**Product**
A pedestal rock breaker boom: a fixed hydraulic arm with its own hydraulic hammer, for the bar grid over an ore pass.

**Who needs it, and why**
- Mines and quarries whose grid is blocked by boulders that don't fall through.
- Small maintenance crews look after it, with ordinary tools and no workshop nearby.
- We plan 60 a year.

**Site**
- It stands on a concrete ledge 1.5 m above the grid. Anchors are cast in to suit.
- Floor for the pedestal: 1.3 m front to back, 0.9 m wide.
- The site's hoist limits the complete machine to 3,000 kg.
- Rock dust, spray and knocks; electrical parts to IP54.

**Work**
- Strike with the hammer upright from 2.7 to 3.9 m from the swing axis, with the point anywhere from the grid to 1 m above it.
- Rake loose rock at grid level out to 5.2 m.
- Work 50° to either side of straight ahead, pushing sideways with 2.5 kN at 5.2 m.
- Swing at least 75° to either side to clear the grid.
- Payload: 756 kg at the tool point, besides the arm and hammer, at any boom angle.
- At least 1,500 J a blow and 400 blows a minute.

**Supply and control**
- The site's power pack: 30 kW, up to 100 L/min and up to 200 bar, but not both at once. It has pressure, return and load-sense lines.
- 24 V from the site's control cabinet. The operator watches the grid and steers by sight.

**Safety and service**
- No part of the arm may drop if a hose bursts.
- The tool point is changed on site, with the hammer still on the arm.

**Cost**
- Works cost of at most €50,000, with hammer, without power pack.

## Design

**1. What the grid asks of the arm**
An upright hammer about 2.2 m long puts its pivot 2.2 to 3.2 m above the grid, so the boom's foot goes 795 mm above the ledge, 2.3 m above the grid. The hardest lift is with the arm at full stretch, just below level. The payload alone needs 756 × 9.81 × 6.03 m = 45 kN m about the foot, and I estimate 54 kN m more for arm and hammer. The worst swing load is 2.5 kN × 5.2 m = 13 kN m.

**2. Two links for a band of radii**
A single boom with an upright hammer has only one radius for each height, so it can't cover 2.7 to 3.9 m. A telescopic boom could, but its slides would run in rock dust and take the hammer's shocks. I choose a boom of 2,300 mm between pivots and a dipper of 1,650 mm. Stretched, they put the hammer's pivot 4.2 m from the swing axis.

**3. Swinging on two kingpins**
A slewing ring with a motor would turn all the way round, which nobody needs. It costs more, and its teeth would take every raking shock. Two 80 mm kingpins, 545 mm apart between tongue centres, do the job. The lift's peak of 125 kN m becomes 125 / 0.545 = 229 kN on each, or 42 MPa on a bush 68 mm long.

Splitting the pin leaves the middle free for two cylinders of 80 mm bore, which lie inside the pedestal, out of the way of rock. One pushes 100 kN while the other pulls 69 kN. On 170 mm levers that gives over 28 kN m straight ahead, and 16 kN m remain at 60°.

One cylinder passes its dead centre at 76°, so beyond 60° the drive only carries the arm. From 64° a spear on the closing piston enters the cylinder's cap and throttles the oil, and polyurethane buffers stop the post at 85°.

**4. One cylinder set for lift, dipper and tilt**
All three have a 120 mm bore and a 70 mm rod. They push 226 kN and pull 149 kN at 200 bar. Sharing eyes, collars and glands serves the cost aim.

| Axis | Needed | Given |
|---|---|---|
| Lift | about 99 kN m at full stretch, 92 stretched down to the grid | 107 at 5° below level, 90 at the grid, 125 at best, 69 at its lowest |
| Dipper | about 48, stretched | 66 there, 87 at best |
| Tilt | about 24, hammer held out | 26 at the closed end, 57 at best |

The rod is sized by buckling. Taken as a plain 70 mm bar over the dipper cylinder's full 2,415 mm, it buckles at 419 kN. By the same rule a 60 mm rod buckles at 226 kN, with no margin.

**5. Tilting without a linkage**
Upright strikes over the whole band turn the hammer through about 57° against the dipper. A cylinder acting directly on bracket ears, 380 mm from the pivot, gives 124°. An excavator's bucket linkage would turn further, but adds links and greased pins for nothing.

**6. Boxes from pressed plate**
Castings need patterns that 60 a year won't repay. The boom is two 8 mm channels, seam-welded into a box of 250 × 230 mm. Cheeks of 20 mm plate, lapped over its ends, carry the pins. The dipper is a 275 × 180 mm box that tapers to its nose.

The cylinder rods leave the pedestal through a window in its 20 mm front wall. With the boom to one side, 229 kN of shear must cross that window, so each side is doubled with a 25 mm jamb.

**7. A hammer inside a box**
A 35 kg striker at about 10.3 m/s carries 1,850 J. At 500 blows a minute that is 15 kW, from 100 L/min × 150 bar = 25 kW of oil. These are estimates still to be tested. Polyurethane sleeves, a polyurethane buffer above and rubber ones below carry the body in a welded housing, whose sides shield valve and accumulator. I make the hammer rather than buy it, to hold the cost aim.

**8. Pins that live in dust**
Main pivots have bronze bushes, and cylinder eyes have hardened steel ones. All have dust seals and grease channels. A grease gun can't reach the lift cylinder's two eyes, so hoses feed them from nipples on post and boom. Each arm pin is locked by a keeper plate and two bolts.

**9. Oil to a moving arm**
The valve bank sits on the pedestal's lid. Free hose arches cross to the boom, steel tubes run along it, and further hoses pass the elbow. Dual holding valves are flanged to the lift and dipper cylinders, with only steel between valve and cylinder. The hammer's return bypasses the spools and goes straight to tank.

**Bought parts**
- Valve bank, holding valves, stop valves, accumulator, hoses and unions
- Seals, guide bands, the swing's buffers, the hammer's top buffer, tube clamps, screws and grease nipples

**Making, at 60 a year**
- Plate: laser-cut, with thick lugs and tongues flame-cut. Channels have two bends. Pivot bores are line-bored after welding.
- Cylinders: drawn tube, honed; turned caps and collars; chromed C45 rods; ductile iron pistons and glands.
- Pins: 42CrMo4, induction hardened and ground.
- Hammer: heads and cylinder from round bar with four flats, so no forging dies. The striker is turned, hardened and ground.

**Assembly**
1. Weld, bore and paint the structures, then press in bushes and seals.
2. Build the cylinders, then stack the hammer and slide it into its housing. Pass the swing pair through the window, then fit their trunnion pins.
3. Close the lid, fit the valve bank, and set the pedestal on its ten M20 anchors.
4. Slide in the post with washers and shims, then drop in the kingpins and the pins of the swing rods.
5. Pin on boom, dipper, hammer and their cylinders in turn.
6. Connect hoses, fill, bleed and grease.

To change the point, drive the rear lock pin out through the housing's side holes and draw the two retainers through the back window.

**Check against the brief**
- Upright strike, 2.7 to 3.9 m: met. It covers 2.26 to 4.39 m at the grid, and 2.43 to 4.29 m at 1 m above it.
- Raking to 5.2 m: met, 5.95 m at grid level.
- 2.5 kN sideways within 50°: met. 13 kN m is needed, and 16 is there even at 60°.
- Swing of 75°: met, 85° to each side.
- Payload of 756 kg: missed at the bottom. Stretched out, the lift holds it only from about 12° below level upward. A stop ring under the lift piston, 142 mm long, must end its travel 5° below level, where 226 kN × 0.475 m = 107 kN m stand against the 99 or so at full stretch; raking still reaches 5.7 m. That 8%, like the tilt's 26 kN m against about 24, rests on estimated weights, without friction and valve losses. Both must be worked out; if short, the ring must grow and the tilt piston get one.
- 1,500 J and 400 blows a minute: to be tested; 1,850 J and 500 estimated.
- Power pack and 24 V: met for 24 V, as all solenoids are; not shown for power. The hammer takes 25 of the 30 kW. The rest is 30 bar at 100 L/min, and losses in lines, valve bank and pump must be summed against it.
- Ledge floor: met, 1,144 × 782 mm over fittings and sole plates.
- 3,000 kg: met. The rating is 2,600 kg, my piece-by-piece estimate without hoses and oil, so it must be weighed.
- IP54: to be tested. The junction box is IP66.
- Burst hose: met for boom and dipper, missed for the hammer. Tilt has no holding valve, so the hammer swings to plumb. Its cylinder must get a dual one too; how that yields to raking has to be worked out.
- Point change on the arm: met. The retainers span 140 mm, and the window 160.
- Ordinary tools: met for keepers and greasing. The hammer's nitrogen needs a charging kit; the buyer must be asked whether the site has one.
- 60 a year: met by processes without dies or patterns.
- €50,000: not costed, which must be done before release. Shared cylinder parts, cut plate, kingpins and the hammer made in-house serve it.

**Trade-offs and weak spots**
- With the arm folded and the hammer curled in, the point can hit the lift cylinder and, with the boom lowered, the ledge or the pedestal's foot. Only the operator prevents it. Longer stop hubs on the dipper and tilt pistons must keep it clear of the cylinder; their lengths have to be worked out, and may cost strikes nearer than 2.7 m. They must be sized to clear the pedestal too. No fixed stops can clear the ledge, as strikes at 2.7 m and raking to 5.2 m need the very angles that together reach it, so that stays with the operator.
- Swing has no brake. Its closed spool holds up to the 230 bar port reliefs.
- The side walls' welds over the end feet are the most stressed, an estimated 300 to 360 MPa at the toe with the lift stalled. Inspect them for cracks. The 8 mm side walls must be thicker, by a fatigue sum still to be done; each millimetre adds 8 kg.
- Each anchor, tightened to 170 kN, puts 16 MPa on the concrete. Working loads come on top at the front, and the ledge must be checked for them.

**Next**

The model that follows has none of these changes yet, and all four hold up its release:
1. Choose the tilt's valve with its maker.
2. Fold the arm on screen to size both hubs, against cylinder and pedestal.
3. Calculate the walls.
4. Work out the lift's and tilt's loads from the drawn masses, draw the lift's ring, then test-lift 756 kg at full stretch.

design.py (build123d, millimetres) builds the pieces and their assembly, and ends with product, the parts list, where each made piece names the folder of its shop programs. Its other words: bodies: what moves as one, the first standing still; joins: how the copies of a body hold; joints: a tree, each at 0 in the pose drawn; stops: copies that meet at the end of a range; loops: pins that close a linkage; cables: drawn only; order: each copy with the way it comes from, and how far; show: about six seconds of the product at work; stands: false if it is held, hung or bolted down; mounted: what a wall, door or bench holds; digs: goes into the ground; yearly: how many are made in a year; spec: the ratings, loads, sizes and flows of such a product; drives: what moves each axis; tools: tool points with their payload. Part 1 of 5:

FILE: design.py
"""Pedestal rock breaker boom: swing post, boom, dipper and boxed hydraulic hammer, moved by five cylinders."""
import math
from collections import namedtuple

from build123d import *


# ---------------------------------------------------------------- axes
# Each link has its own (u, v): u along its box, v across it and up. The post's (u, v) is (forward, height).
FOOT = (300, 795)  # post: boom pivot
LIFT_BASE = (600, 330)  # post: lift cylinder
ELBOW = (2300, 55)  # boom: dipper pivot
DIPPER_BASE = (415, 285)  # boom: dipper cylinder
LIFT_ROD = (1900, -245)  # boom: lift rod
NOSE = (1620, 315)  # dipper: hammer pivot
HEEL = (-560, 160)  # dipper: dipper rod
TILT_BASE = (-25, 515)  # dipper: tilt cylinder
TILT_ROD = (-205, 320)  # hammer: tilt rod
BOOM_ANGLE, DIPPER_ANGLE, HAMMER_ANGLE = 25, -56.5, -109  # above the horizontal, as it stands
SWING_RANGE = 85  # to each side

# ---------------------------------------------------------------- threads: major diameter, pitch, tap drill
THREADS = {
    "M6": (6, 1, 5), "M8": (8, 1.25, 6.8), "M10": (10, 1.5, 8.5), "M12": (12, 1.75, 10.2), "M16": (16, 2, 14),
    "M20": (20, 2.5, 17.5), "M24": (24, 3, 21), "M10x1": (10, 1, 9), "M30x2": (30, 2, 28), "M36x2": (36, 2, 34),
    "G1/4": (13.2, 1.337, 11.8), "G1/2": (21, 1.814, 19), "G3/4": (26.4, 1.814, 24.5),  # ISO 228 oil ports
}
HEXAGONS = {8: (13, 5.3), 10: (16, 6.4), 12: (18, 7.5), 16: (24, 10), 20: (30, 12.5), 24: (36, 15), 30: (46, 18.7)}  # ISO 4017 and 8676: across flats, head
KEYS = {6: 5, 8: 6, 10: 8, 12: 10}  # ISO 4762 sockets
NUTS = {20: 18, 24: 21.5}  # ISO 4032: height
WASHERS = {20: (21, 37, 3), 24: (25, 44, 4)}  # ISO 7089
UP, DOWN, RIGHT, LEFT, AHEAD, BACK = (0, 0, 1), (0, 0, -1), (1, 0, 0), (-1, 0, 0), (0, 1, 0), (0, -1, 0)

# ---------------------------------------------------------------- pivots
Pivot = namedtuple("Pivot", "pin seat bush grip cutter channel")  # pin; the bush's seat, length and interference; its grease channels' cutter and length
MAIN = Pivot(80, 95, 68, 0.1, 14, 56)  # bushes
EYE = Pivot(70, 85, 32, 0.06, 8, 26)  # 58 MPa at 226 kN
SWING = Pivot(50, 62, 22, 0.06, 8, 17)  # 53 MPa at 100 kN
TRUNNION = Pivot(40, 48, 28, 0.05, 8, 22)
GREASE_CHANNELS, GREASE_DEPTH = 4, 1  # in each bush
PLAY, GRIP, LEAD = 0.1, 0.06, 1  # off a running shaft; on a ground and pinned bush; lead-in chamfer
CUT_PLAY, WELD_PLAY = 0.6, 0.2  # round a pin that only passes through a laser-cut hole; round what is welded into a hole
WELD_GROOVE, WELD_LAND = 60, 2  # single-bevel butt welds: the opening in degrees, and the root face; the weld fills the groove that is drawn
DUST_SEAL = 6  # width
SQUEEZE = 0.15  # of a seal's section; seals are drawn free
SHIM_D, SHIM_T = 120, 1.5
BOSS_D, EAR_BOSS_D = 125, 110
Keeper = namedtuple("Keeper", "length width thick bite pitch row thread proud")  # bite: into the pin; proud: pin's end
KEEPER = Keeper(120, 50, 10, 10, 76, 32, "M12", 18)
SMALL_KEEPER = Keeper(70, 32, 8, 7, 44, 20, "M8", 15)
SLOT_PLAY = 0.3
SLOT_R, SHOULDER_R, GROOVE_R = 0.5, 0.8, 1.5  # inside corners of hardened pieces
PLATE = 20  # cheeks, ears, doublers, post sides and flanges
WALL, BEND_R = 8, 20  # the pressed channels of boom and dipper
STRIP_W, STRIP_T = 40, 6  # weld backing
BAFFLE_PLAY = 1  # between a channel's flanges, and in the dipper's bend reliefs

# ---------------------------------------------------------------- pedestal
BASE_Z, BASE_FRONT, BASE_L, BASE_W, BASE_NOSE = 115, -20, 1030, 720, 130
BASE_TOP = BASE_Z + PLATE
BASE_OPENING = (610, 580, 500)  # middle, length, width
ANCHORS = [(x, y) for x in (20, *[330 + 180 * k for k in range(4)]) for y in (-331, 331)]  # four pairs stand along the side walls, clear of the box's corners
ANCHOR_L, ANCHOR_PROUD, FOOT_D, FOOT_WALL = 170, 35, 60, 18
SOLE_D, SOLE_T = 120, 15  # a tightened anchor puts 16 MPa on the concrete
BOX_FRONT, BOX_REAR, BOX_W, BOX_TOP = 250, 950, 600, 890
BOX_H, BOX_INSIDE = BOX_TOP - BASE_TOP, BOX_W - 2 * WALL
WINDOW_W, WINDOW_Z, WINDOW_R = 380, (390, 650), 60
JAMB_T, JAMB_IN, JAMB_LAND = 25, 100, 8  # a doubler behind each side of the window
JAMB_RELIEF, JAMB_RELIEF_R = 20, 60  # for the swing cylinder's gland screws
WALL_HOLE = (265, 785, 30)  # y, z, diameter
LIFTING_R, LIFTING_D, LIFTING_Z, LID_PLAY = 35, 30, 935, 2  # an ear on each top corner of the front wall
RIM_T, RIM_W, LID_T = 15, 40, 10
STIFFENER_W, STIFFENER_T, STIFFENER_Z = 120, 20, (278, 686)  # behind the inner lugs
HATCH_Z, HATCH_W, HATCH_H, HATCH_LAP, HATCH_T = 420, 420, 390, 35, 4
HATCH_BOLTS = [(k * (HATCH_W + HATCH_LAP) / 2, row * HATCH_H / 2) for k in (-1, 1) for row in (-1, 0, 1)]
LID_BOLTS = [(x, y) for x in (295, 600, 917) for y in (-270, 270)]
LUG_R, LUG_ROOT, LUG_BAND = 120, 150, 25
OUTER_LUG, INNER_LUG, TONGUE_T, THRUST_T, THRUST_D, END_PLAY = 50, 40, 80, 5, 160, 0.5
TONGUE_Z = (190, 735)
PACK_SHIM_T, PACK_SHIMS = 1.5, 3  # over each tongue and under the upper washer, more or fewer as the weldments need
PACK = PACK_SHIMS * PACK_SHIM_T
KING_SPAN = OUTER_LUG + THRUST_T + TONGUE_T + PACK + END_PLAY + INNER_LUG
LUG_WEB_L, LUG_GUSSET = 115, (90, 30)  # between the lugs of each pair; under the upper lug, length and height
BUFFER_Y, BUFFER_Z, BUFFER_D, BUFFER_L, BUFFER_POST_D, BUFFER_WEB = 238, 325, 150, 75, 110, 25
BUFFER_LEAN = 90 - SWING_RANGE  # so that the post's side meets it square
SWING_Z = 485  # height of the swing cylinders
SWING_MOUNT = (560, 110)  # trunnion, x and y
DECK_T, DECK_W, DECK_GAP, DECK_BORE = 15, 150, 172, 50
TRUNNION_H, TRUNNION_W, TRUNNION_L = 170, 124, 80
TRUNNION_FLANGE, TRUNNION_FLANGE_T, TRUNNION_PCD = 100, 12, 76
BULKHEAD_Z, BULKHEAD_L, BULKHEAD_H, BULKHEAD_T, SUPPLY_Y = 770, 360, 90, 40, 130
RETURN_Y, RETURN_D, RETURN_L, RETURN_PROUD = 222, 50, 40, 15  # the hammer's return passes lid and rear wall in two bosses
BANK_X, BANK_L, BANK_W, BANK_PLATE, BANK_H, BANK_BODY = 560, 200, 380, 25, 115, 120
SECTIONS = [-130 + 50 * k for k in range(5)]  # hammer, tilt, dipper, lift, swing
BANK_PORT_X, BANK_UNDER_X, BANK_SWING_Y = 32, 50, (62, 85)  # under the bank: the front pair of swing ports, and the rear pair
BANK_BOLTS = [(x, y) for x in (-85, 85) for y in (-176, 176)]
COIL_D, COIL_L, COIL_Z = 42, 70, 62
PORT_RELIEF, PORT_RELIEF_L, PORT_RELIEF_Z = 19, 16, 98  # the cartridges' hexagons
JUNCTION = (830, -60)  # on the lid
JUNCTION_L, JUNCTION_W, JUNCTION_H, JUNCTION_EARS = 80, 140, 55, 82

# ---------------------------------------------------------------- swing post
POST_W, POST_REAR, POST_FRONT, POST_HEAD, POST_EAR, POST_WEB = 220, 160, 460, 100, 115, 12
POST_INSIDE = POST_W - 2 * PLATE
POST_WEB_TOP, WEB_INSET = 660, 8
TONGUE_L = 225
SWING_PIN = (85, 180)  # forward, sideways
FORK_R, FORK_T, FORK_GAP, FORK_END = 50, 40, 64, 380

# ---------------------------------------------------------------- boom
BOOM_H, BOOM_W, BOOM_BOX = 250, 230, (300, 2040)
BOOM_BAFFLES = (310, 1170, 2022)
CHEEK_EDGE, FOOT_R, EAR_R, ELBOW_R = 120, 120, 85, 90
FOOT_CHEEK_TIP, POINT_R, POINT_L = 900, 30, 150
TIP_CHEEK_TIP = 1405
SLOT_W, FOOT_SLOT, TIP_SLOT = 100, (365, 675), (1555, 1925)
FOOT_DOUBLER = (105, (170, 55), 35)  # radius at the pin, the tail and its radius
TUBE_Y, RISER_V = 160, 270
Line = namedtuple("Line", "d wall v riser radius end nut")  # the ends are staggered, for the spanner; nut: ISO 8434-1, across flats
HAMMER_LINE, TILT_LINE = Line(25, 3, 146, 545, 50, 2130, 46), Line(20, 3, 202, 605, 40, 2190, 36)
CLAMPS, CLAMP_L, CLAMP_H, CLAMP_HALF, CLAMP_SPLIT, TAB_T = (725, 2060), 30, 106, 27, 0.5, 12  # DIN 3015-3, size 5D
GREASE_BLOCK, POST_GREASE, BOOM_GREASE = 25, (420, 550), (70, 75)  # remote nipples of the lift cylinder's eyes; on the boom's end: v and y

# ---------------------------------------------------------------- dipper
DIPPER_W, DIPPER_V, DIPPER_REAR, KINK, RELIEF = 180, (120, 395), -330, 1110, WALL + BAFFLE_PLAY
DIPPER_MID, DIPPER_H = sum(DIPPER_V) / 2, DIPPER_V[1] - DIPPER_V[0]
DIPPER_BAFFLES = (-320, 330)
NOSE_D, BOSS_PROUD = 150, 3
NOSE_R, NOSE_CLEAR, NOSE_TAIL = 100, 105, (1290, 275, 25)  # the nose cheeks' head; the webs' cut-out round the boss; the cheeks' tail and its radius
HEEL_R, KNUCKLE_R, TILT_EAR_R, DIPPER_CHEEK_TIP, DIPPER_SLOT = 95, 110, 80, 450, (-270, 175)
STOP_VALVE_AT, STOP_VALVE_L, STOP_VALVE_W, STOP_VALVE_H, VALVE_PAD_T = (790, 235), 80, 64, 44, 15
STOP_VALVE_BOLTS = [(0, -23), (0, 23)]

# ---------------------------------------------------------------- cylinders
Ram = namedtuple("Ram", "bore rod tube head cap flange spigot socket piston pivot eye_r eye_w shank neck root pilot "
                        "screw screws circle bolt pocket recess web seal band rod_seal")  # root and pilot: of the rod eye's weld
ARM = Ram(bore=120, rod=70, tube=140, head=170, cap=150, flange=28, spigot=87, socket=30, piston=90, pivot=EYE, eye_r=62, eye_w=80, shank=114, neck=84, root=36, pilot=25,
          screw="M12", screws=8, circle=146, bolt="M30x2", pocket=72, recess=22, web=38, seal=16, band=15, rod_seal=(85, 10))
SLEW = Ram(bore=80, rod=45, tube=100, head=130, cap=110, flange=20, spigot=70, socket=20, piston=70, pivot=SWING, eye_r=45, eye_w=60, shank=75, neck=56, root=24, pilot=16,
           screw="M10", screws=6, circle=106, bolt="M20", pocket=52, recess=28, web=24, seal=12, band=12, rod_seal=(55, 7))
CAP_L, CAP_SPIGOT, CAP_FLOOR, CAP_PORT, CAP_FLAT, ROD_ROOM, PILOT_L = 72, 8, 20, 30, 4, 12, 10  # the port's face, 34 across, ends 9 short of the weld
# From 64 degrees of swing a spear on the closing piston shuts the cap's bore, and the oil leaves by its orifice: at up to 250 bar,
# this brings the arm from about 22 to between 10 and 15 degrees a second before it meets the buffer
SPEAR_BORE, SPEAR_FLOOR, SPEAR_OUT, SPEAR_TAPER, SPEAR_D = 25, 14, 64, 35, (24.94, 24.75)  # the cap's bore and its floor; out of the piston; root and tip
SPEAR_END_PLAY, SPEAR_FLOAT, SPEAR_WAY, SPEAR_ORIFICE = 0.3, 0.5, 6, 1
CIRCLIP_EDGE, CIRCLIP_SLOT = 5, 2.15  # DIN 472, 52 x 2: bore before its groove, and the groove's width
INTERNAL_CIRCLIP_T, INTERNAL_CIRCLIP_GROOVE, INTERNAL_CIRCLIP_B = 2, 55, 4.7  # thickness; groove's diameter; width opposite the gap
INTERNAL_CIRCLIP_LUG, INTERNAL_CIRCLIP_HOLE, INTERNAL_CIRCLIP_GAP = 6.7, 2.5, 7.6  # height of the lugs; plier holes; gap between the lugs, fitted
GLAND_NOSE, GLAND_STEP, HEAD_PORT, GUIDE_L, BAND_T = 35, 16, 18, 25, 1.5
SEAL_LEAD, RELIEF_AT = (1.5, 4), (6, 30)  # ISO 5597 lead-in: depth, length; the collar's relief round its port, from the barrel's end
BARREL_SKIM, BARREL_EDGE = 0.5, (0.25, 1)  # off the barrel where the collar sits; the bore's lead-in, five times what the collar can stand aside
Wiper = namedtuple("Wiper", "groove width mouth wall high")  # groove and mouth: over the rod
WIPER = Wiper(8, 5, 5.5, 2, 8)  # ISO 6195-A
CORD, CORD_GROOVE = 4, (3.2, 5.3)  # O-rings: cord, groove's depth and width
HUB_D, HUB_L = 95, 115  # the stop hub of the lift and tilt pistons
PISTON_BOLT_L = 80  # in the arm's cylinders, where the bolt stops the moving arm at the end of the stroke
Stroke = namedtuple("Stroke", "ram stroke hub cap_roll tube_roll block")  # rolls: 0 on top, 90 right
LIFT_RAM, DIPPER_RAM, TILT_RAM = Stroke(ARM, 790, HUB_L, 90, 0, 420), Stroke(ARM, 945, 0, 90, 60, 420), Stroke(ARM, 670, HUB_L, -90, 90, 350)
SWING_RAM = Stroke(SLEW, 405, 0, 0, 0, 0)  # it goes on to 101 degrees, so the buffers stop the post before the piston meets its cap
SWING_CLOSED, SWING_HEAD = 372, 265  # from the trunnion to the rod's pin, and to the gland's face
FEED_D, FEED_WALL, FEED_R, FEED_SOCKET, FEED_BEND, BLOCK = 16, 2, 96, 10, 32, 40
BLOCK_TOP = FEED_R + BLOCK / 2
HEAD_FLAT, HEAD_BLOCK = 5, (30, 55, 45)  # off the collar; the block on it: height, width, length
HEAD_SCREWS = [(j * 38.1 / 2, k * 17.5 / 2) for j in (-1, 1) for k in (-1, 1)]  # ISO 6162-1, DN 13
BAND_AT, BAND_W, BAND_SHEET, BAND_EAR = (580, 710, 420), 25, 3, (32, 14)  # along each barrel; ears: height, and across both
SADDLE_W, JAW_H, JAW_SCREWS = 42, 16, (-13, 13)  # DIN 3015-1, size 2
FEED_JOG, CAP_TUBE_Y, CAP_TUBE_DROP = (50, 190), 108, 137  # where the dipper's tube goes over to the side; beside the barrel; under the lift barrel
MANIFOLD_L, MANIFOLD_W, MANIFOLD_TOP, MANIFOLD_PORT = 80, 90, 110, 17  # the two ports lie so far before and behind the middle
HOLDING_W, HOLDING_H, HOLDING_PORT, HOLDING_SINK = 180, 34, 6, 9
HOLDING_BOLTS = [(y, z) for y in (-28, 28) for z in (-31, 31)]

# ---------------------------------------------------------------- hose ends
Hose = namedtuple("Hose", "thread stud hexagon d bore rise reach")  # rise and reach: an elbow's legs
SMALL, LARGE = Hose("G1/2", 12, 27, 22, 12, 62, 75), Hose("G3/4", 14, 32, 30, 19, 90, 110)
SPOT_FACES, SPOT_DEPTH = {"G1/2": 34, "G3/4": 42}, 1  # ISO 1179-1, where an adaptor seals on rolled plate
GREASE_HOSE_D, BANJO, BANJO_H, BANJO_REACH = 8, 14, 16, 28
ELBOW_LEAN = (30, 50)  # how far back the hoses leave the holding valves of lift and dipper
STUD_HEX, SWIVEL, FERRULE, FERRULE_WALL, TUBE_SOCKET = 10, 18, 38, 3, 16
STUD_L = STUD_HEX + SWIVEL + FERRULE + 4

# ---------------------------------------------------------------- bracket and hammer housing
BRACKET_GAP, BRACKET_U, BRACKET_V, BRACKET_R, BRACKET_EAR = 190, 180, (-100, 385), 100, 80
BRACKET_DOUBLER = (BRACKET_R - 4, (90, 290), 35)
BRACKET_WEB_H, BRACKET_WEB_V = 110, 330
AXIS_V = 190  # the tool's axis
FLANGE_U, FLANGE_V, FLANGE_W = BRACKET_U + PLATE, (-155, 405), 385
FLANGE_BOLTS = [(v, y) for v in (-120, 30, 205, 372) for y in (-162, 162)] + [(372, 0)]
SHELL_T, SHELL_R, SHELL_W, SHELL_FRONT = 10, 30, 260, 340
SHELL_U = (FLANGE_U + PLATE, 1565)
SHELL_REAR, SHELL_WAIST, SHELL_STEP, SHELL_FLARE = -110, 15, (915, 1090), (1440, -15)  # the flare begins at u, and ends at v
PLUG_AT, PLUG_D, SHELL_SLOT = (400, 10), 60, (640, -15, 140, 56)
LOCK_U, LOCK_X, NOSE_HOLE_D = 1370, 85, 32  # the lock pins are driven through these holes
NOSE_HOLES = [(LOCK_U, AXIS_V + k * LOCK_X) for k in (-1, 1)]
SIDE_HOLE = (1000, 150, 16)  # u, v, diameter
BACK_WINDOW = (1348, 100, 160, 15)  # for the retainers and the grease gun: middle, length, width, radius
BACK_TOP, BACK_V, BACK_BENDS = 735, (-95, 50), (900, 1075)  # its inner face, and the middles of its two bends
STRAP_T, STRAP_L, STRAP_BOLT_Y = 15, 80, 45  # across the open back
BACK_PAD_W, BACK_PAD_LEAD = 160, 4  # between the strap and the upper sleeves
RIB_V, RIB_L, RIB_H, RIB_T, GUSSET_V, GUSSET_L, GUSSET_H, GUSSET_Y = -75, 640, 30, 12, 120, 170, 55, 70
WEAR_L, NOSE_T, NOSE_V, NOSE_W = 145, 25, (-35, 372), 310

# ---------------------------------------------------------------- hammer body
# On 100 L/min, warm, with 20 bar of nitrogen, it works out at 150 bar (170 at the peaks) and 500 blows a minute of 1,850 J: the 35 kg striker at 10.4 m/s.
BODY, BODY_BAR, BODY_WAIST, TIE = 200, 250, 236, 72  # the damping sleeves lie in the waists
TIE_L, TIE_IN, TIE_SHANK, TIE_THREAD = 790, 40, 22, 55
GAS_U, GAS_L, GAS_D, GAS_DEPTH, GAS_PORT, SEAT_D, SEAT_L = 330, 215, 120, 155, 85, 140, 10
GAS_ROOM = (160, 65, 120)  # an undercut that brings the chamber to 2.7 L: diameter, start, length
CYLINDER_U, CYLINDER_L, CYLINDER_D, GALLERY_D, GALLERY_L = GAS_U + GAS_L, 500, 105, 121, 30
FRONT_U, FRONT_L = CYLINDER_U + CYLINDER_L, 470
SLEEVE_D, SLEEVE_L, SLEEVE_SPIGOT = 130, 95, 20
LEAK_Z, LEAK_D, LEAK_GROOVE, LEAK_RING = 61, 5, (4, 6), (2, 10)  # from the joint face; drilling; depth and width inside the sleeve, and round it
# A striker that finds no tool squeezes 47 cm3 of oil back along the tapered bore below the lower gallery, and stops at about 600 bar
CUSHION, CUSHION_D = 30, (105.4, 105.1)
STRIKER_L, TAIL_D, STEM_D, LANDS, STRIKER_STROKE = 630, 90, 95, (230, 270, 330, 400), 140
STRIKER_Z = CYLINDER_L - SLEEVE_L - LANDS[3]
GUIDE_PLAY, SEAT_PLAY = 0.06, 0.03  # in a sleeve, and round it: together less than the lands' play, so that the sleeves carry the striker
OIL_GROOVES, OIL_GROOVE = (242, 254, 340, 352, 364), (2, 4)  # round the lands, to even out the pressure; depth and width
SEAT_RELIEF = (LEAK_Z - 7, LEAK_Z + 7)  # the leak drillings end in this, where the sleeves' O-rings pass them untouched
IMPACT, TURN = 38, 120  # the striker's lift where it meets the tool, and where it turns
STRIKER_SEAL, STEP_SEAL_W = (15, 10), 6.3  # over the shaft, and width; ISO 7425-2 groove
UPPER_PORT, LOWER_PORT, PORT_D = SLEEVE_L + GALLERY_L / 2, CYLINDER_L - SLEEVE_L - CUSHION - GALLERY_L / 2, 22
PILOT_PORT, DRAIN_PORT, PILOT_Y, CHANNEL, CHANNEL_END = 285, 255, 30, 10, 400
VALVE_L, VALVE_T, VALVE_W, SPOOL_X, GALLERY_X, DRAIN_X = 420, 95, 130, 30, 65, 55
PILOT_END, RETURN_PORT, PRESSURE_PORT, BIAS_PORT, ACCUMULATOR_PORT = 26, 72, 148, 218, 290
FACE_CORD, FACE_GROOVE, PORT_RING, CHANNEL_RING = 3, (2.3, 4), 30, 9  # cord; groove's depth and width; a port's recess; radius round a channel
SPOOL_D, SPOOL_HEAD, SPOOL_WAIST, SPOOL_STROKE, SPOOL_BORE_END = 28, 34, 14, 28, 226
SPOOL_Z = (14, 22, 36, 70, 122, 136, 162, 185)  # where stop, head, land, waist, land, waist and guide begin, and the end
SPOOL_STOP, SPOOL_PLAY, SPOOL_RELIEF, BLEED = 18, 0.04, (24, 6), 2  # the wheel's run-out beside the head: diameter, width
SPOOL_PLUG, VALVE_PLUG, PLUG_SINK = (42, 5, 19), (18, 3, 6), 4  # as DIN 908: collar, its height, socket; the plug under the accumulator is let in
VALVE_BOLTS = [(y, z) for z in (45, 135) for y in (-50, 50)]
ACCUMULATOR_D, ACCUMULATOR_H, ACCUMULATOR_RIM, ACCUMULATOR_FLANGE, ACCUMULATOR_LUG = 190, 82, 56, 20, 30
ACCUMULATOR_ROOM = (144, 50)  # a lens of 0.54 L
ACCUMULATOR_BOLTS = [(y, z) for z in (-95, 95) for y in (-50, 50)]  # they go through the valve housing, and hold it too
TOOL_L, TOOL_D, TOOL_PLAY, TOOL_TRAVEL, TOOL_POINT, TOOL_TIP = 1000, 100, 0.4, 45, 170, 36
HEAD_D, HEAD_L, HEAD_R, HEAD_EDGE = 80, 50, 6, 3  # the tool's head; a shoulder at 45 degrees follows it
STRIKE_Z = STRIKER_Z + STRIKER_L - CYLINDER_L - IMPACT  # in the front head, where the striker meets the tool
TOOL_U = FRONT_U + STRIKE_Z + TOOL_TRAVEL
RING_FLANGE, RING_NECK, RING_LEDGE = (150, 40), 84, 10  # the thrust ring: diameter and length; bore round the tool's head, and its length
LOCK_PIN, LOCK_PIN_L, FLAT_SPARE = 16, 160, 8  # with the tool pushed home, its flats end so far beyond the retainers
RETAINER_Z, RETAINER_D, RETAINER_X, RETAINER_L = LOCK_U - FRONT_U, 36, 52, 2 * LOCK_X - LOCK_PIN - 1
UPPER_BUSH, LOWER_BUSH, BUSH_PIN, BUSH_GROOVE = (165, 120), (360, 110), 20, 5  # where each begins, and its length
TOOL_BUSH_D, PASTE_GROOVE = 130, (1.5, 6, 3)  # two grooves in each bore: depth, floor, ramps
BUSH_PIN_X, BUSH_PIN_L = TOOL_BUSH_D / 2 - BUSH_GROOVE + BUSH_PIN / 2 + 0.5, 160
TOOL_GREASE = (UPPER_BUSH[0] - 3, 296)  # between thrust ring and upper bush; over the retainers and the lower bush
PAD_T, UPPER_PADS, LOWER_PADS, GAS_WAIST = 25, 3, 4, 115
FRONT_WAIST = FRONT_L - LOWER_PADS * PAD_T
PAD_U = [GAS_U + GAS_WAIST + k * PAD_T for k in range(UPPER_PADS)] + [FRONT_U + FRONT_WAIST + k * PAD_T for k in range(LOWER_PADS)]
STRAP_U = GAS_U + GAS_WAIST + UPPER_PADS * PAD_T / 2 - 10  # feed lifts the body, which can rise 27 before its spool plug meets the pad
PAD_GRIP, PRELOAD = 1, 5  # what the sleeves are squeezed by on body and in housing, and the top buffer by the bracket


# ================================================================ helpers
def tangent(a, b):
    """The direction of the outward normal of the line that runs from circle a to circle b, each (x, y, r)."""
    return math.atan2(b[1] - a[1], b[0] - a[0]) - math.acos((a[2] - b[2]) / math.dist(a[:2], b[:2]))


def outline(*nodes):
    """A face inside a band laid anticlockwise round circles (x, y, r); r < 0 is a hollow, and (x, y) a sharp corner."""
    nodes = [(*n, 0)[:3] for n in nodes]
    normals = [tangent(a, b) for a, b in zip(nodes, nodes[1:] + nodes[:1])]

    def on(node, angle):
        return node[0] + node[2] * math.cos(angle), node[1] + node[2] * math.sin(angle)

    with BuildSketch() as face:
        with BuildLine():
            for k, node in enumerate(nodes):
                before, after = normals[k - 1], normals[k]
                if node[2]:
                    turn = (after - before) % math.tau if node[2] > 0 else -((before - after) % math.tau)
                    ThreePointArc(on(node, before), on(node, before + turn / 2), on(node, after))
                Polyline(on(node, after), on(nodes[(k + 1) % len(nodes)], after))
        make_face()
    return face.sketch


def section(*points):
    """Half the section of a turned piece, from (diameter, z) points."""
    with BuildSketch(Plane.XZ) as half:
        Polygon(*[(d / 2, z) for d, z in points], align=None)
    return half.sketch


def groove(d, floor, z, width):
    """The four corners of a groove, in the order in which a section meets them; width < 0 runs down."""
    return [(d, z), (floor, z), (floor, z + width), (d, z + width)]


Drilling = namedtuple("Drilling", "at along d depth thread thread_depth")


def drilled(at, along, d, depth):
    return Drilling(at, along, d, depth, None, 0)


def tapped(at, along, thread, thread_depth, depth=0):
    _, pitch, core = THREADS[thread]
    return Drilling(at, along, core, depth or round(thread_depth + 3 * pitch), thread, thread_depth)


def drills(holes):
    """What drills and taps take away: holes under 28 end in the drill's point, larger ones flat."""
    solids = []
    for hole in holes:
        point = hole.d / 2 / math.tan(math.radians(59)) if hole.d < 28 else 0
        major = THREADS[hole.thread][0] if hole.thread else hole.d
        mouth = [(major, -1), (major, hole.thread_depth), (hole.d, hole.thread_depth)] if hole.thread else [(hole.d, -1)]
        half = section((0, -1), *mouth, (hole.d, hole.depth), (0, hole.depth + point)).face()
        solids.append(Plane(origin=hole.at, z_dir=hole.along).location * Solid.revolve(half, 360, Axis.Z))
    return solids


def turned_by(point, angle, about=(0, 0)):
    c, s = math.cos(math.radians(angle)), math.sin(math.radians(angle))
    return about[0] + point[0] * c - point[1] * s, about[1] + point[0] * s + point[1] * c


def heading(a, b):
    return math.degrees(math.atan2(b[1] - a[1], b[0] - a[0]))


def lead_in(part, d):
    """The upper edge of the bore of diameter d."""
    return [e for e in part.edges().filter_by(GeomType.CIRCLE) if e.is_closed and abs(e.radius - d / 2) < 1e-3 and e.center().Z > part.bounding_box().max.Z - 1e-3]


def corners(part, *places):
    """The round edges of a turned piece at these (diameter, z)."""
    return [e for e in part.edges().filter_by(GeomType.CIRCLE) if any(math.dist((2 * e.radius, e.arc_center.Z), place) < 1e-3 for place in places)]


def bevel(outside, root):
    """The length of the cone that opens a weld's groove."""
    return math.ceil((outside - root) / 2 * math.tan(math.radians(WELD_GROOVE)))


def bent_tube(points, d, wall, radius):
    with BuildPart() as tube:
        with BuildLine():
            FilletPolyline(*points, radius=radius)
        with BuildSketch(Plane(origin=points[0], z_dir=Vector(points[1]) - Vector(points[0]))):
            Circle(d / 2)
            Circle(d / 2 - wall, mode=Mode.SUBTRACT)
        sweep()
    return tube.part


# Which way each keeper lies from its pin, in its link
KEEPER_ANGLE = {"foot": 20, "elbow": 210, "nose": -40, "lift base": 180, "lift rod": 95, "dipper base": -100,
                "heel": 25, "tilt base": -100, "tilt rod": -20, "king": 0, "swing": -15}


def keeper_holes(at, pin, name, top, keeper=KEEPER, way=DOWN, side=1):
    """The two tapped holes of a keeper, right through a plate of 20 or blind in a thicker one, entered at height top."""
    pitch = THREADS[keeper.thread][1]
    spots = [turned_by((pin / 2 - keeper.bite + keeper.row, k * keeper.pitch / 2), side * KEEPER_ANGLE[name], at) for k in (-1, 1)]
    return [tapped((*spot, top), way, keeper.thread, PLATE + 2 * pitch) for spot in spots]


# ================================================================ pedestal
def make_base_plate():
    with BuildPart() as plate:
        with BuildSketch():
            with Locations((BASE_FRONT + BASE_L / 2, 0)):
                RectangleRounded(BASE_L, BASE_W, 20)
            Circle(BASE_NOSE)
            fillet([v for v in vertices() if abs(math.hypot(v.X, v.Y) - BASE_NOSE) < 0.01 and v.X > -BASE_NOSE / 2], 30)
            with Locations((BASE_OPENING[0], 0)):
                RectangleRounded(*BASE_OPENING[1:], 60, mode=Mode.SUBTRACT)
            with Locations(*ANCHORS):
                Circle(11, mode=Mode.SUBTRACT)
            Circle(20, mode=Mode.SUBTRACT)  # to drive the lower kingpin out
        extrude(amount=PLATE)
    return plate.part


def make_foot():
    with BuildPart() as foot:
        with BuildSketch():
            Circle(FOOT_D / 2)
            Circle(FOOT_D / 2 - FOOT_WALL, mode=Mode.SUBTRACT)
        extrude(amount=BASE_Z)
    return foot.part


def make_sole_plate():
    return ring(FOOT_D + WELD_PLAY, SOLE_D, SOLE_T)  # the foot is let through it, and welded all round


def make_front_wall():
    with BuildPart() as wall:
        with BuildSketch():
            Rectangle(BOX_W, BOX_H, align=(Align.CENTER, Align.MIN))
            with Locations((0, sum(WINDOW_Z) / 2 - BASE_TOP)):
                RectangleRounded(WINDOW_W, WINDOW_Z[1] - WINDOW_Z[0], WINDOW_R, mode=Mode.SUBTRACT)
            with Locations(*[(k * WALL_HOLE[0], WALL_HOLE[1] - BASE_TOP) for k in (-1, 1)]):
                Circle(WALL_HOLE[2] / 2, mode=Mode.SUBTRACT)
            with Locations(*[(k * (BOX_W / 2 - LIFTING_R), LIFTING_Z - BASE_TOP) for k in (-1, 1)]):
                Circle(LIFTING_R)
                Rectangle(2 * LIFTING_R, LIFTING_Z - BOX_TOP, align=(Align.CENTER, Align.MAX))
                Circle(LIFTING_D / 2, mode=Mode.SUBTRACT)
        extrude(amount=PLATE)
    return wall.part


def make_jamb():
    """With the boom to one side, the lift's full 125 kN m send 229 kN of shear across the window: 220 MPa in its corners, and 175 at the rated moment."""
    low, high = STIFFENER_Z[0] + STIFFENER_T, STIFFENER_Z[1]
    with BuildPart() as jamb:
        with BuildSketch():
            with Locations((JAMB_IN, low)):
                Rectangle(BOX_INSIDE / 2 - JAMB_IN, high - low, align=Align.MIN)
            with Locations((0, sum(WINDOW_Z) / 2)):
                RectangleRounded(WINDOW_W + 2 * JAMB_LAND, WINDOW_Z[1] - WINDOW_Z[0] + 2 * JAMB_LAND, WINDOW_R + JAMB_LAND, mode=Mode.SUBTRACT)
            with Locations((WINDOW_W / 2 + JAMB_LAND + JAMB_RELIEF - JAMB_RELIEF_R, SWING_Z)):
                Circle(JAMB_RELIEF_R, mode=Mode.SUBTRACT)
        extrude(amount=JAMB_T)
    return jamb.part


def make_side_wall():
    with BuildPart() as wall:
        Box(BOX_REAR - BOX_FRONT - PLATE, BOX_H, WALL, align=Align.MIN)
    return wall.part


LID_TOP = BOX_TOP + LID_T
RETURN_Z = LID_TOP + RETURN_PROUD - RETURN_L - LARGE.rise  # level with the elbow under the lid
REAR_WALL_HOLES = [tapped((x, y + HATCH_Z - BASE_TOP, WALL), DOWN, "M8", WALL + 3) for x, y in HATCH_BOLTS]


def make_rear_wall():
    with BuildPart() as wall:
        with BuildSketch():
            Rectangle(BOX_INSIDE, BOX_H, align=(Align.CENTER, Align.MIN))
            with Locations((0, BULKHEAD_Z - BASE_TOP)):
                SlotOverall(BULKHEAD_L - 30, BULKHEAD_H - 30, mode=Mode.SUBTRACT)
            with Locations((0, HATCH_Z - BASE_TOP)):
                RectangleRounded(HATCH_W, HATCH_H, 40, mode=Mode.SUBTRACT)
            with Locations((RETURN_Y, RETURN_Z - BASE_TOP)):
                Circle((RETURN_D + WELD_PLAY) / 2, mode=Mode.SUBTRACT)
        extrude(amount=WALL)
        add(drills(REAR_WALL_HOLES), mode=Mode.SUBTRACT)
    return wall.part


def make_hatch():
    with BuildPart() as hatch:  # over the swing cylinders' hoses, trunnion bolts and nipples
        with BuildSketch():
            RectangleRounded(HATCH_W + 2 * HATCH_LAP, HATCH_H + 2 * HATCH_LAP, 25)
            with Locations(*HATCH_BOLTS):
                Circle(4.5, mode=Mode.SUBTRACT)
        extrude(amount=HATCH_T)
    return hatch.part


def make_wall_stiffener():
    return web(STIFFENER_W, BOX_INSIDE, STIFFENER_T)  # takes an inner lug's load to the side walls


RIM_HOLES = [tapped((x, y, RIM_T), DOWN, "M12", RIM_T + 4) for x, y in LID_BOLTS]


def make_top_rim():
    """Its front bar is as wide as a wall stiffener, and takes the top lug's load to the side walls."""
    length = BOX_REAR - WALL - BOX_FRONT - PLATE
    with BuildPart() as rim:
        with BuildSketch():
            with Locations((BOX_FRONT + PLATE + length / 2, 0)):
                Rectangle(length, BOX_INSIDE)
            with Locations((BOX_FRONT + PLATE + STIFFENER_W, 0)):
                RectangleRounded(length - STIFFENER_W - RIM_W, BOX_INSIDE - 2 * RIM_W, 30, align=(Align.MIN, Align.CENTER), mode=Mode.SUBTRACT)
        extrude(amount=RIM_T)
        add(drills(RIM_HOLES), mode=Mode.SUBTRACT)
    return rim.part


JUNCTION_BOLTS = [(JUNCTION[0], JUNCTION[1] + k * JUNCTION_EARS) for k in (-1, 1)]
LID_HOLES = [*[tapped((BANK_X + x, y, LID_T), DOWN, "M10", LID_T + 3) for x, y in BANK_BOLTS],
             *[tapped((x, y, LID_T), DOWN, "M6", LID_T + 2) for x, y in JUNCTION_BOLTS]]


def make_lid():
    with BuildPart() as lid:
        with BuildSketch():
            with Locations(((BOX_FRONT + BOX_REAR) / 2, 0)):
                RectangleRounded(BOX_REAR - BOX_FRONT, BOX_W, 10)
            with Locations((BANK_X, 0)):
                RectangleRounded(BANK_L - 45, BANK_W - 65, 15, mode=Mode.SUBTRACT)  # hose way
            with Locations((BANK_X, RETURN_Y)):
                Circle((RETURN_D + WELD_PLAY) / 2, mode=Mode.SUBTRACT)
            with Locations((BOX_FRONT, -BOX_W / 2), (BOX_FRONT, BOX_W / 2)):
                RectangleRounded(2 * (PLATE + LID_PLAY), 2 * (2 * LIFTING_R + LID_PLAY), LID_PLAY, mode=Mode.SUBTRACT)
            with Locations(*LID_BOLTS):
                Circle(13.5 / 2, mode=Mode.SUBTRACT)
        extrude(amount=LID_T)
        add(drills(LID_HOLES), mode=Mode.SUBTRACT)
    return lid.part


def lug(thick, holes=(), band=False):
    """A kingpin lug; with band, its root runs right across the front wall."""
    edge = BOX_FRONT - LUG_BAND
    root = [(edge - 30, -LUG_ROOT - 30, -30), (edge, -BOX_W / 2), (BOX_FRONT, -BOX_W / 2)] if band else [(BOX_FRONT, -LUG_ROOT)]
    with BuildPart() as plate:
        extrude(outline((0, 0, LUG_R), *root, *[(n[0], -n[1], *n[2:]) for n in reversed(root)]), thick, dir=UP)
        Hole(MAIN.pin / 2)
        chamfer(lead_in(plate.part, MAIN.pin), LEAD)
        if holes:
            add(drills(holes), mode=Mode.SUBTRACT)
    return plate.part


LOWER_LUG_HOLES = keeper_holes((0, 0), MAIN.pin, "king", INNER_LUG)
TOP_LUG_HOLES = keeper_holes((0, 0), MAIN.pin, "king", OUTER_LUG)


def make_bottom_lug():
    return lug(OUTER_LUG)


def make_lower_lug():
    return lug(INNER_LUG, LOWER_LUG_HOLES)


def make_upper_lug():
    return lug(INNER_LUG)


def make_top_lug():
    return lug(OUTER_LUG, TOP_LUG_HOLES, band=True)


LUG_GAP = THRUST_T + TONGUE_T + PACK + END_PLAY  # the upper pair also has a pack under its washer
UPPER_LUG_Z = TONGUE_Z[1] - THRUST_T - PACK - INNER_LUG


def make_lower_lug_web():
    return web(LUG_WEB_L, LUG_GAP, PLATE)


def make_upper_lug_web():
    return web(LUG_WEB_L, LUG_GAP + PACK, PLATE)


def make_lug_gusset():
    length, height = LUG_GUSSET
    with BuildPart() as gusset:
        extrude(outline((0, 0), (length, 0), (length, 8), (15, height), (0, height)), PLATE, dir=UP)
    return gusset.part


TRUNNION_BOLTS = [turned_by((TRUNNION_PCD / 2, 0), 45 + 90 * k) for k in range(4)]
DECK_HOLES = [tapped((x, y + k * SWING_MOUNT[1], DECK_T), DOWN, "M10", DECK_T + 3) for k in (-1, 1) for x, y in TRUNNION_BOLTS]


def make_deck():
    with BuildPart() as deck:  # carries the swing cylinders' trunnions
        Box(DECK_W, BOX_INSIDE, DECK_T, align=(Align.CENTER, Align.CENTER, Align.MIN))
        with Locations((0, -SWING_MOUNT[1]), (0, SWING_MOUNT[1])):
            Hole(DECK_BORE / 2)
        chamfer(lead_in(deck.part, DECK_BORE), LEAD)
        add(drills(DECK_HOLES), mode=Mode.SUBTRACT)
    return deck.part


SUPPLY = [(-SUPPLY_Y, LARGE), (0, SMALL), (SUPPLY_Y, LARGE)]  # pressure, load sense, return
BULKHEAD_SEAT = BULKHEAD_T - SPOT_DEPTH
BULKHEAD_SPOTS = [drilled((y, 0, z), way, SPOT_FACES[hose.thread], SPOT_DEPTH) for y, hose in SUPPLY for z, way in ((0, UP), (BULKHEAD_T, DOWN))]
BULKHEAD_HOLES = [tapped((y, 0, BULKHEAD_SEAT), DOWN, hose.thread, BULKHEAD_T + 2) for y, hose in SUPPLY]


def make_bulkhead():
    with BuildPart() as block:  # the power pack's hoses end here
        with BuildSketch():
            RectangleRounded(BULKHEAD_L, BULKHEAD_H, 25)
        extrude(amount=BULKHEAD_T)
        add(drills([*BULKHEAD_SPOTS, *BULKHEAD_HOLES]), mode=Mode.SUBTRACT)
    return block.part


RETURN_BOSS_HOLES = [tapped((0, 0, RETURN_L), DOWN, LARGE.thread, RETURN_L + 4)]


def make_return_boss():
    with BuildPart() as boss:
        Cylinder(RETURN_D / 2, RETURN_L, align=(Align.CENTER, Align.CENTER, Align.MIN))
        add(drills(RETURN_BOSS_HOLES), mode=Mode.SUBTRACT)
    return boss.part


BUFFER_POST_L = turned_by((BOX_FRONT, -BUFFER_Y), BUFFER_LEAN)[0] - POST_W / 2 - BUFFER_L
BUFFER_HOLES = [tapped((0, 0, BUFFER_POST_L), DOWN, "M16", 36)]


def make_buffer_post():
    with BuildPart() as post:
        Cylinder(BUFFER_POST_D / 2, 2 * BUFFER_POST_L)
        split(bisect_by=Plane.XY.rotated((-BUFFER_LEAN, 0, 0)))
        add(drills(BUFFER_HOLES), mode=Mode.SUBTRACT)
    return post.part


def make_buffer():
    with BuildPart() as buffer:
        Cylinder(BUFFER_D / 2, BUFFER_L, align=(Align.CENTER, Align.CENTER, Align.MIN))
        fillet(buffer.edges().filter_by(GeomType.CIRCLE), 14)
        with Locations((0, 0, BUFFER_L)):
            CounterBoreHole(17.5 / 2, 20, BUFFER_L - BUFFER_WEB)
    return buffer.part


# ================================================================ swing post
def make_post_side(holes=()):
    top, ear = TONGUE_Z[1] + TONGUE_T, LIFT_BASE[1] + POST_EAR
    with BuildPart() as side:
        extrude(outline((POST_REAR, TONGUE_Z[0]), (*LIFT_BASE, POST_EAR), (POST_FRONT + 50, ear + 50, -50), (POST_FRONT - 80, POST_WEB_TOP, 80),
                        (*FOOT, POST_HEAD), (POST_REAR, top)), PLATE, dir=UP)
        with Locations(FOOT):
            Hole((BOSS_D + WELD_PLAY) / 2)
        with Locations(LIFT_BASE):
            Hole((EYE.pin + CUT_PLAY) / 2)
        if holes:
            add(drills(holes), mode=Mode.SUBTRACT)
    return side.part


POST_HOLES = keeper_holes(LIFT_BASE, EYE.pin, "lift base", 0, way=UP)


def make_left_post_side():
    return make_post_side(POST_HOLES)


def make_tongue():
    with BuildPart() as tongue:
        extrude(outline((0, 0, POST_INSIDE / 2), (TONGUE_L, -POST_INSIDE / 2), (TONGUE_L, POST_INSIDE / 2)), TONGUE_T, dir=UP)
        Hole(MAIN.seat / 2)
        chamfer(lead_in(tongue.part, MAIN.seat), LEAD)
    return tongue.part


def web(length, width, thick, vent=0):
    with BuildPart() as plate:
        Box(length, width, thick, align=(Align.MIN, Align.CENTER, Align.MIN))
        if vent:
            with Locations((length / 2, 0)):
                Hole(vent / 2)
    return plate.part


POST_FLOOR = TONGUE_Z[0] + TONGUE_T
POST_ROOM = (POST_REAR + WEB_INSET + POST_WEB, POST_FRONT - WEB_INSET - POST_WEB)


def make_post_rear_web():
    return web(TONGUE_Z[1] - POST_FLOOR, POST_INSIDE, POST_WEB)


def make_post_front_web():
    return web(POST_WEB_TOP - POST_FLOOR, POST_INSIDE, POST_WEB)


def make_post_diaphragm():
    return web(POST_ROOM[1] - POST_ROOM[0], POST_INSIDE, POST_WEB, vent=14)


def make_swing_fork(holes=()):
    with BuildPart() as fork:
        extrude(outline((POST_REAR, POST_W / 2), (FORK_END, POST_W / 2), (FORK_END, POST_W / 2 + 30), (*SWING_PIN, FORK_R)), FORK_T, dir=UP)
        with Locations(SWING_PIN):
            Hole(SWING.pin / 2)
        chamfer(lead_in(fork.part, SWING.pin), LEAD)
        if holes:
            add(drills(holes), mode=Mode.SUBTRACT)
    return fork.part


LEFT_FORK_HOLES = keeper_holes(SWING_PIN, SWING.pin, "swing", FORK_T, SMALL_KEEPER)
RIGHT_FORK_HOLES = keeper_holes(SWING_PIN, SWING.pin, "swing", 0, SMALL_KEEPER, UP)


def make_left_swing_fork():
    return make_swing_fork(LEFT_FORK_HOLES)


def make_right_swing_fork():
    return make_swing_fork(RIGHT_FORK_HOLES)


# ================================================================ bosses, bushes, pins and keepers
def sleeve(bore, outside, length):
    """A ring with a lead-in at each edge."""
    c = 2 * LEAD
    with BuildPart() as ring:
        revolve(section((bore + c, 0), (outside - c, 0), (outside, LEAD), (outside, length - LEAD), (outside - c, length), (bore + c, length),
                        (bore, length - LEAD), (bore, LEAD)), Axis.Z)
    return ring.part


def grease_way(outside, bore, z, way=RIGHT):
    """For a DIN 71412 nipple."""
    return [tapped((-way[0] * outside / 2, 0, z), way, "M10x1", 8, (outside - bore) / 2 + 3)]


PIVOT_BOSS_L, NOSE_BOSS_L = POST_W + 2 * BOSS_PROUD, DIPPER_W + 2 * BOSS_PROUD
PIVOT_BOSS_HOLES = grease_way(BOSS_D, MAIN.seat, PIVOT_BOSS_L / 2, LEFT)
NOSE_BOSS_HOLES = grease_way(NOSE_D, MAIN.seat, NOSE_BOSS_L / 2, LEFT)
EYE_GAP = ARM.eye_w + 4


def make_pivot_boss():
    with BuildPart() as boss:
        add(sleeve(MAIN.seat, BOSS_D, PIVOT_BOSS_L))
        add(drills(PIVOT_BOSS_HOLES), mode=Mode.SUBTRACT)
    return boss.part


def make_nose_boss():
    with BuildPart() as boss:
        add(sleeve(MAIN.seat, NOSE_D, NOSE_BOSS_L))
        add(drills(NOSE_BOSS_HOLES), mode=Mode.SUBTRACT)
    return boss.part


GREASE_BLOCK_HOLES = [tapped((0, 0, GREASE_BLOCK), DOWN, "M10x1", 8, 18), tapped((GREASE_BLOCK / 2, 0, GREASE_BLOCK / 2), LEFT, "M10x1", 8, 12)]


def make_grease_block():
    """The nipple stands on top, and the grease hose leaves at the side."""
    with BuildPart() as block:
        Box(GREASE_BLOCK, GREASE_BLOCK, GREASE_BLOCK, align=(Align.CENTER, Align.CENTER, Align.MIN))
        add(drills(GREASE_BLOCK_HOLES), mode=Mode.SUBTRACT)
    return block.part


def make_long_ear_boss():
    return sleeve(EYE.pin, EAR_BOSS_D, (BOOM_W - EYE_GAP) / 2)


def make_short_ear_boss():
    return sleeve(EYE.pin, EAR_BOSS_D, (POST_INSIDE - EYE_GAP) / 2)


def make_bracket_boss():
    return sleeve(EYE.pin, EAR_BOSS_D, (BRACKET_GAP - EYE_GAP) / 2)


def channel_angles():
    return [(k + 0.5) * 360 / GREASE_CHANNELS for k in range(GREASE_CHANNELS)]

def bush(pivot):
    """Blind channels lead the grease in from the inner end, z = 0; the bore is made large by what pressing in takes back."""
    with BuildPart() as ring:
        add(sleeve(pivot.pin + pivot.grip, pivot.seat + pivot.grip, pivot.bush))
        with Locations(*[turned_by(((pivot.pin - pivot.cutter) / 2 + GREASE_DEPTH, 0), angle) for angle in channel_angles()]):
            Cylinder(pivot.cutter / 2, pivot.channel, align=(Align.CENTER, Align.CENTER, Align.MIN), mode=Mode.SUBTRACT)
    return ring.part


def make_main_bush():
    """A groove joins the channels; the kingpins feed it."""
    with BuildPart() as ring:
        add(bush(MAIN))
        with Locations((0, 0, MAIN.bush / 2)):
            Cylinder(MAIN.pin / 2 + GREASE_DEPTH + 0.5, 6, mode=Mode.SUBTRACT)
    return ring.part


def make_eye_bush():
    return bush(EYE)


def make_swing_bush():
    return bush(SWING)


def make_trunnion_bush():
    return bush(TRUNNION)


def ring(bore, outside, thick):
    with BuildPart() as washer:
        with BuildSketch():
            Circle(outside / 2)
            Circle(bore / 2, mode=Mode.SUBTRACT)
        extrude(amount=thick)
    return washer.part


def make_shim():
    return ring(MAIN.pin + CUT_PLAY, SHIM_D, SHIM_T)


def make_pack_shim():
    return ring(MAIN.pin + CUT_PLAY, THRUST_D, PACK_SHIM_T)


def make_thrust_washer():
    return ring(MAIN.pin + CUT_PLAY, THRUST_D, THRUST_T)


def pin(d, length, keeper=KEEPER, holes=()):
    """z = 0 is the face on which its keeper lies; the keeper's edge stands in the slot."""
    shaft, top, end = d - PLAY, keeper.proud, -length
    with BuildPart() as bar:
        revolve(section((0, end), (shaft - 4, end), (shaft, end + 4), (shaft, top - 2), (shaft - 4, top), (0, top)), Axis.Z)
        with BuildSketch(Plane.XZ), Locations((d / 2 - keeper.bite - SLOT_PLAY, -SLOT_PLAY)):
            RectangleRounded(d, keeper.thick + 2 * SLOT_PLAY, SLOT_R, align=Align.MIN)
        extrude(amount=d, both=True, mode=Mode.SUBTRACT)
        if holes:
            add(drills(holes), mode=Mode.SUBTRACT)
    return bar.part


BOOM_SPAN, DIPPER_SPAN, BRACKET_SPAN = BOOM_W + 2 * PLATE, DIPPER_W + 2 * PLATE, BRACKET_GAP + 2 * PLATE
FOOT_SPAN, FORK_SPAN, PIN_TAIL = BOOM_SPAN + 2 * PLATE, FORK_GAP + 2 * FORK_T, 8
KING_GREASE = (OUTER_LUG + INNER_LUG + TONGUE_T) / 2 + PACK + END_PLAY  # meets the groove of either bush
KINGPIN_HOLES = [tapped((0, 0, KEEPER.proud), DOWN, "M10x1", 8, KEEPER.proud + KING_GREASE + 2), drilled((0, -MAIN.pin / 2, -KING_GREASE), AHEAD, 8, MAIN.pin / 2)]


def make_kingpin():
    return pin(MAIN.pin, KING_SPAN - 1, holes=KINGPIN_HOLES)


def make_foot_pin():
    return pin(MAIN.pin, FOOT_SPAN + PIN_TAIL)


def make_main_pin():
    return pin(MAIN.pin, BOOM_SPAN + PIN_TAIL)


def make_long_pin():
    return pin(EYE.pin, BOOM_SPAN + PIN_TAIL)


def make_short_pin():
    return pin(EYE.pin, BRACKET_SPAN + 2)


def make_swing_pin():
    return pin(SWING.pin, FORK_SPAN + 4, SMALL_KEEPER)


def keeper_plate(keeper, hole):
    with BuildPart() as plate:
        with BuildSketch():
            RectangleRounded(keeper.width, keeper.length, 4, align=(Align.MIN, Align.CENTER))
            with Locations((keeper.row, -keeper.pitch / 2), (keeper.row, keeper.pitch / 2)):
                Circle(hole / 2, mode=Mode.SUBTRACT)
        extrude(amount=keeper.thick)
    return plate.part


def make_keeper():
    return keeper_plate(KEEPER, 13.5)


def make_small_keeper():
    return keeper_plate(SMALL_KEEPER, 9)


# ================================================================ boom
def channel(height, width, middle, start, end):
    """The left half of a box: its web lies at -width / 2, and its flanges meet the other half's at z = 0."""
    with BuildPart() as half:
        with BuildSketch(Plane.YZ.offset(start)):
            with Locations((middle, 0)):
                RectangleRounded(height, width, BEND_R + WALL)
                RectangleRounded(height - 2 * WALL, width - 2 * WALL, BEND_R, mode=Mode.SUBTRACT)
                Rectangle(2 * height, width, align=(Align.CENTER, Align.MIN), mode=Mode.SUBTRACT)
        extrude(amount=end - start)
    return half.part


def make_boom_channel():
    return channel(BOOM_H, BOOM_W, 0, *BOOM_BOX)


def baffle(height, width):
    high = height - 2 * WALL - BAFFLE_PLAY
    with BuildPart() as plate:
        with BuildSketch():
            RectangleRounded(high, width - 2 * WALL, BEND_R)
            with Locations((-high / 2, 0), (high / 2, 0)):
                Rectangle(2 * STRIP_T, STRIP_W + 1, mode=Mode.SUBTRACT)
            Circle(5, mode=Mode.SUBTRACT)  # vent
        extrude(amount=WALL)
    return plate.part


def make_boom_baffle():
    return baffle(BOOM_H, BOOM_W)


def make_boom_strip():
    return web(BOOM_BOX[1] - BOOM_BOX[0], STRIP_W, STRIP_T)


def cheek(face, slot, v, bores, holes):
    with BuildPart() as plate:
        extrude(face, PLATE, dir=UP)
        with BuildSketch():
            with Locations((sum(slot) / 2, v)):
                SlotCenterToCenter(slot[1] - slot[0], SLOT_W)
            for at, d in bores:
                with Locations(at):
                    Circle(d / 2)
        extrude(amount=PLATE, mode=Mode.SUBTRACT)
        if holes:
            add(drills(holes), mode=Mode.SUBTRACT)
    return plate.part


def make_foot_cheek(holes=()):
    shoulder, e = FOOT_CHEEK_TIP - POINT_L, CHEEK_EDGE
    face = outline((0, 0, FOOT_R), (shoulder, -e + 40, 40), (FOOT_CHEEK_TIP, 0, POINT_R), (shoulder, e - 40, 40),
                   (DIPPER_BASE[0] + EAR_R + 70, e + 70, -70), (*DIPPER_BASE, EAR_R))
    return cheek(face, FOOT_SLOT, 5, [((0, 0), MAIN.pin + CUT_PLAY), (DIPPER_BASE, EYE.pin + CUT_PLAY)], holes)


FOOT_CHEEK_HOLES = keeper_holes(DIPPER_BASE, EYE.pin, "dipper base", 0, way=UP)


def make_left_foot_cheek():
    return make_foot_cheek(FOOT_CHEEK_HOLES)


def make_tip_cheek(holes=()):
    shoulder, e = TIP_CHEEK_TIP + POINT_L, CHEEK_EDGE
    face = outline((TIP_CHEEK_TIP, 0, POINT_R), (shoulder, -e + 40, 40), (LIFT_ROD[0] - EAR_R - 55, -e - 40, -40), (*LIFT_ROD, EAR_R),
                   (*ELBOW, ELBOW_R), (HAMMER_LINE.end, e + 300, -300), (shoulder, e - 40, 40))
    with BuildPart() as plate:
        add(cheek(face, TIP_SLOT, 5, [(ELBOW, MAIN.pin), (LIFT_ROD, EYE.pin + CUT_PLAY)], holes))
        chamfer(lead_in(plate.part, MAIN.pin), LEAD)
    return plate.part


TIP_CHEEK_HOLES = keeper_holes(ELBOW, MAIN.pin, "elbow", PLATE) + keeper_holes(LIFT_ROD, EYE.pin, "lift rod", PLATE)


def make_left_tip_cheek():
    return make_tip_cheek(TIP_CHEEK_HOLES)


def doubler(radius, tail, tail_r, holes):
    with BuildPart() as plate:
        extrude(outline((0, 0, radius), (*tail, tail_r)), PLATE, dir=UP)
        Hole(MAIN.pin / 2)
        chamfer(lead_in(plate.part, MAIN.pin), LEAD)
        if holes:
            add(drills(holes), mode=Mode.SUBTRACT)
    return plate.part


FOOT_DOUBLER_HOLES = keeper_holes((0, 0), MAIN.pin, "foot", PLATE)


def make_foot_doubler():
    return doubler(*FOOT_DOUBLER, ())


def make_left_foot_doubler():
    return doubler(*FOOT_DOUBLER, FOOT_DOUBLER_HOLES)


CLAMP_V = (HAMMER_LINE.v + TILT_LINE.v) / 2
TAB_HOLES = [tapped((0, CLAMP_V - CHEEK_EDGE, TAB_T), DOWN, "M8", TAB_T + 3)]
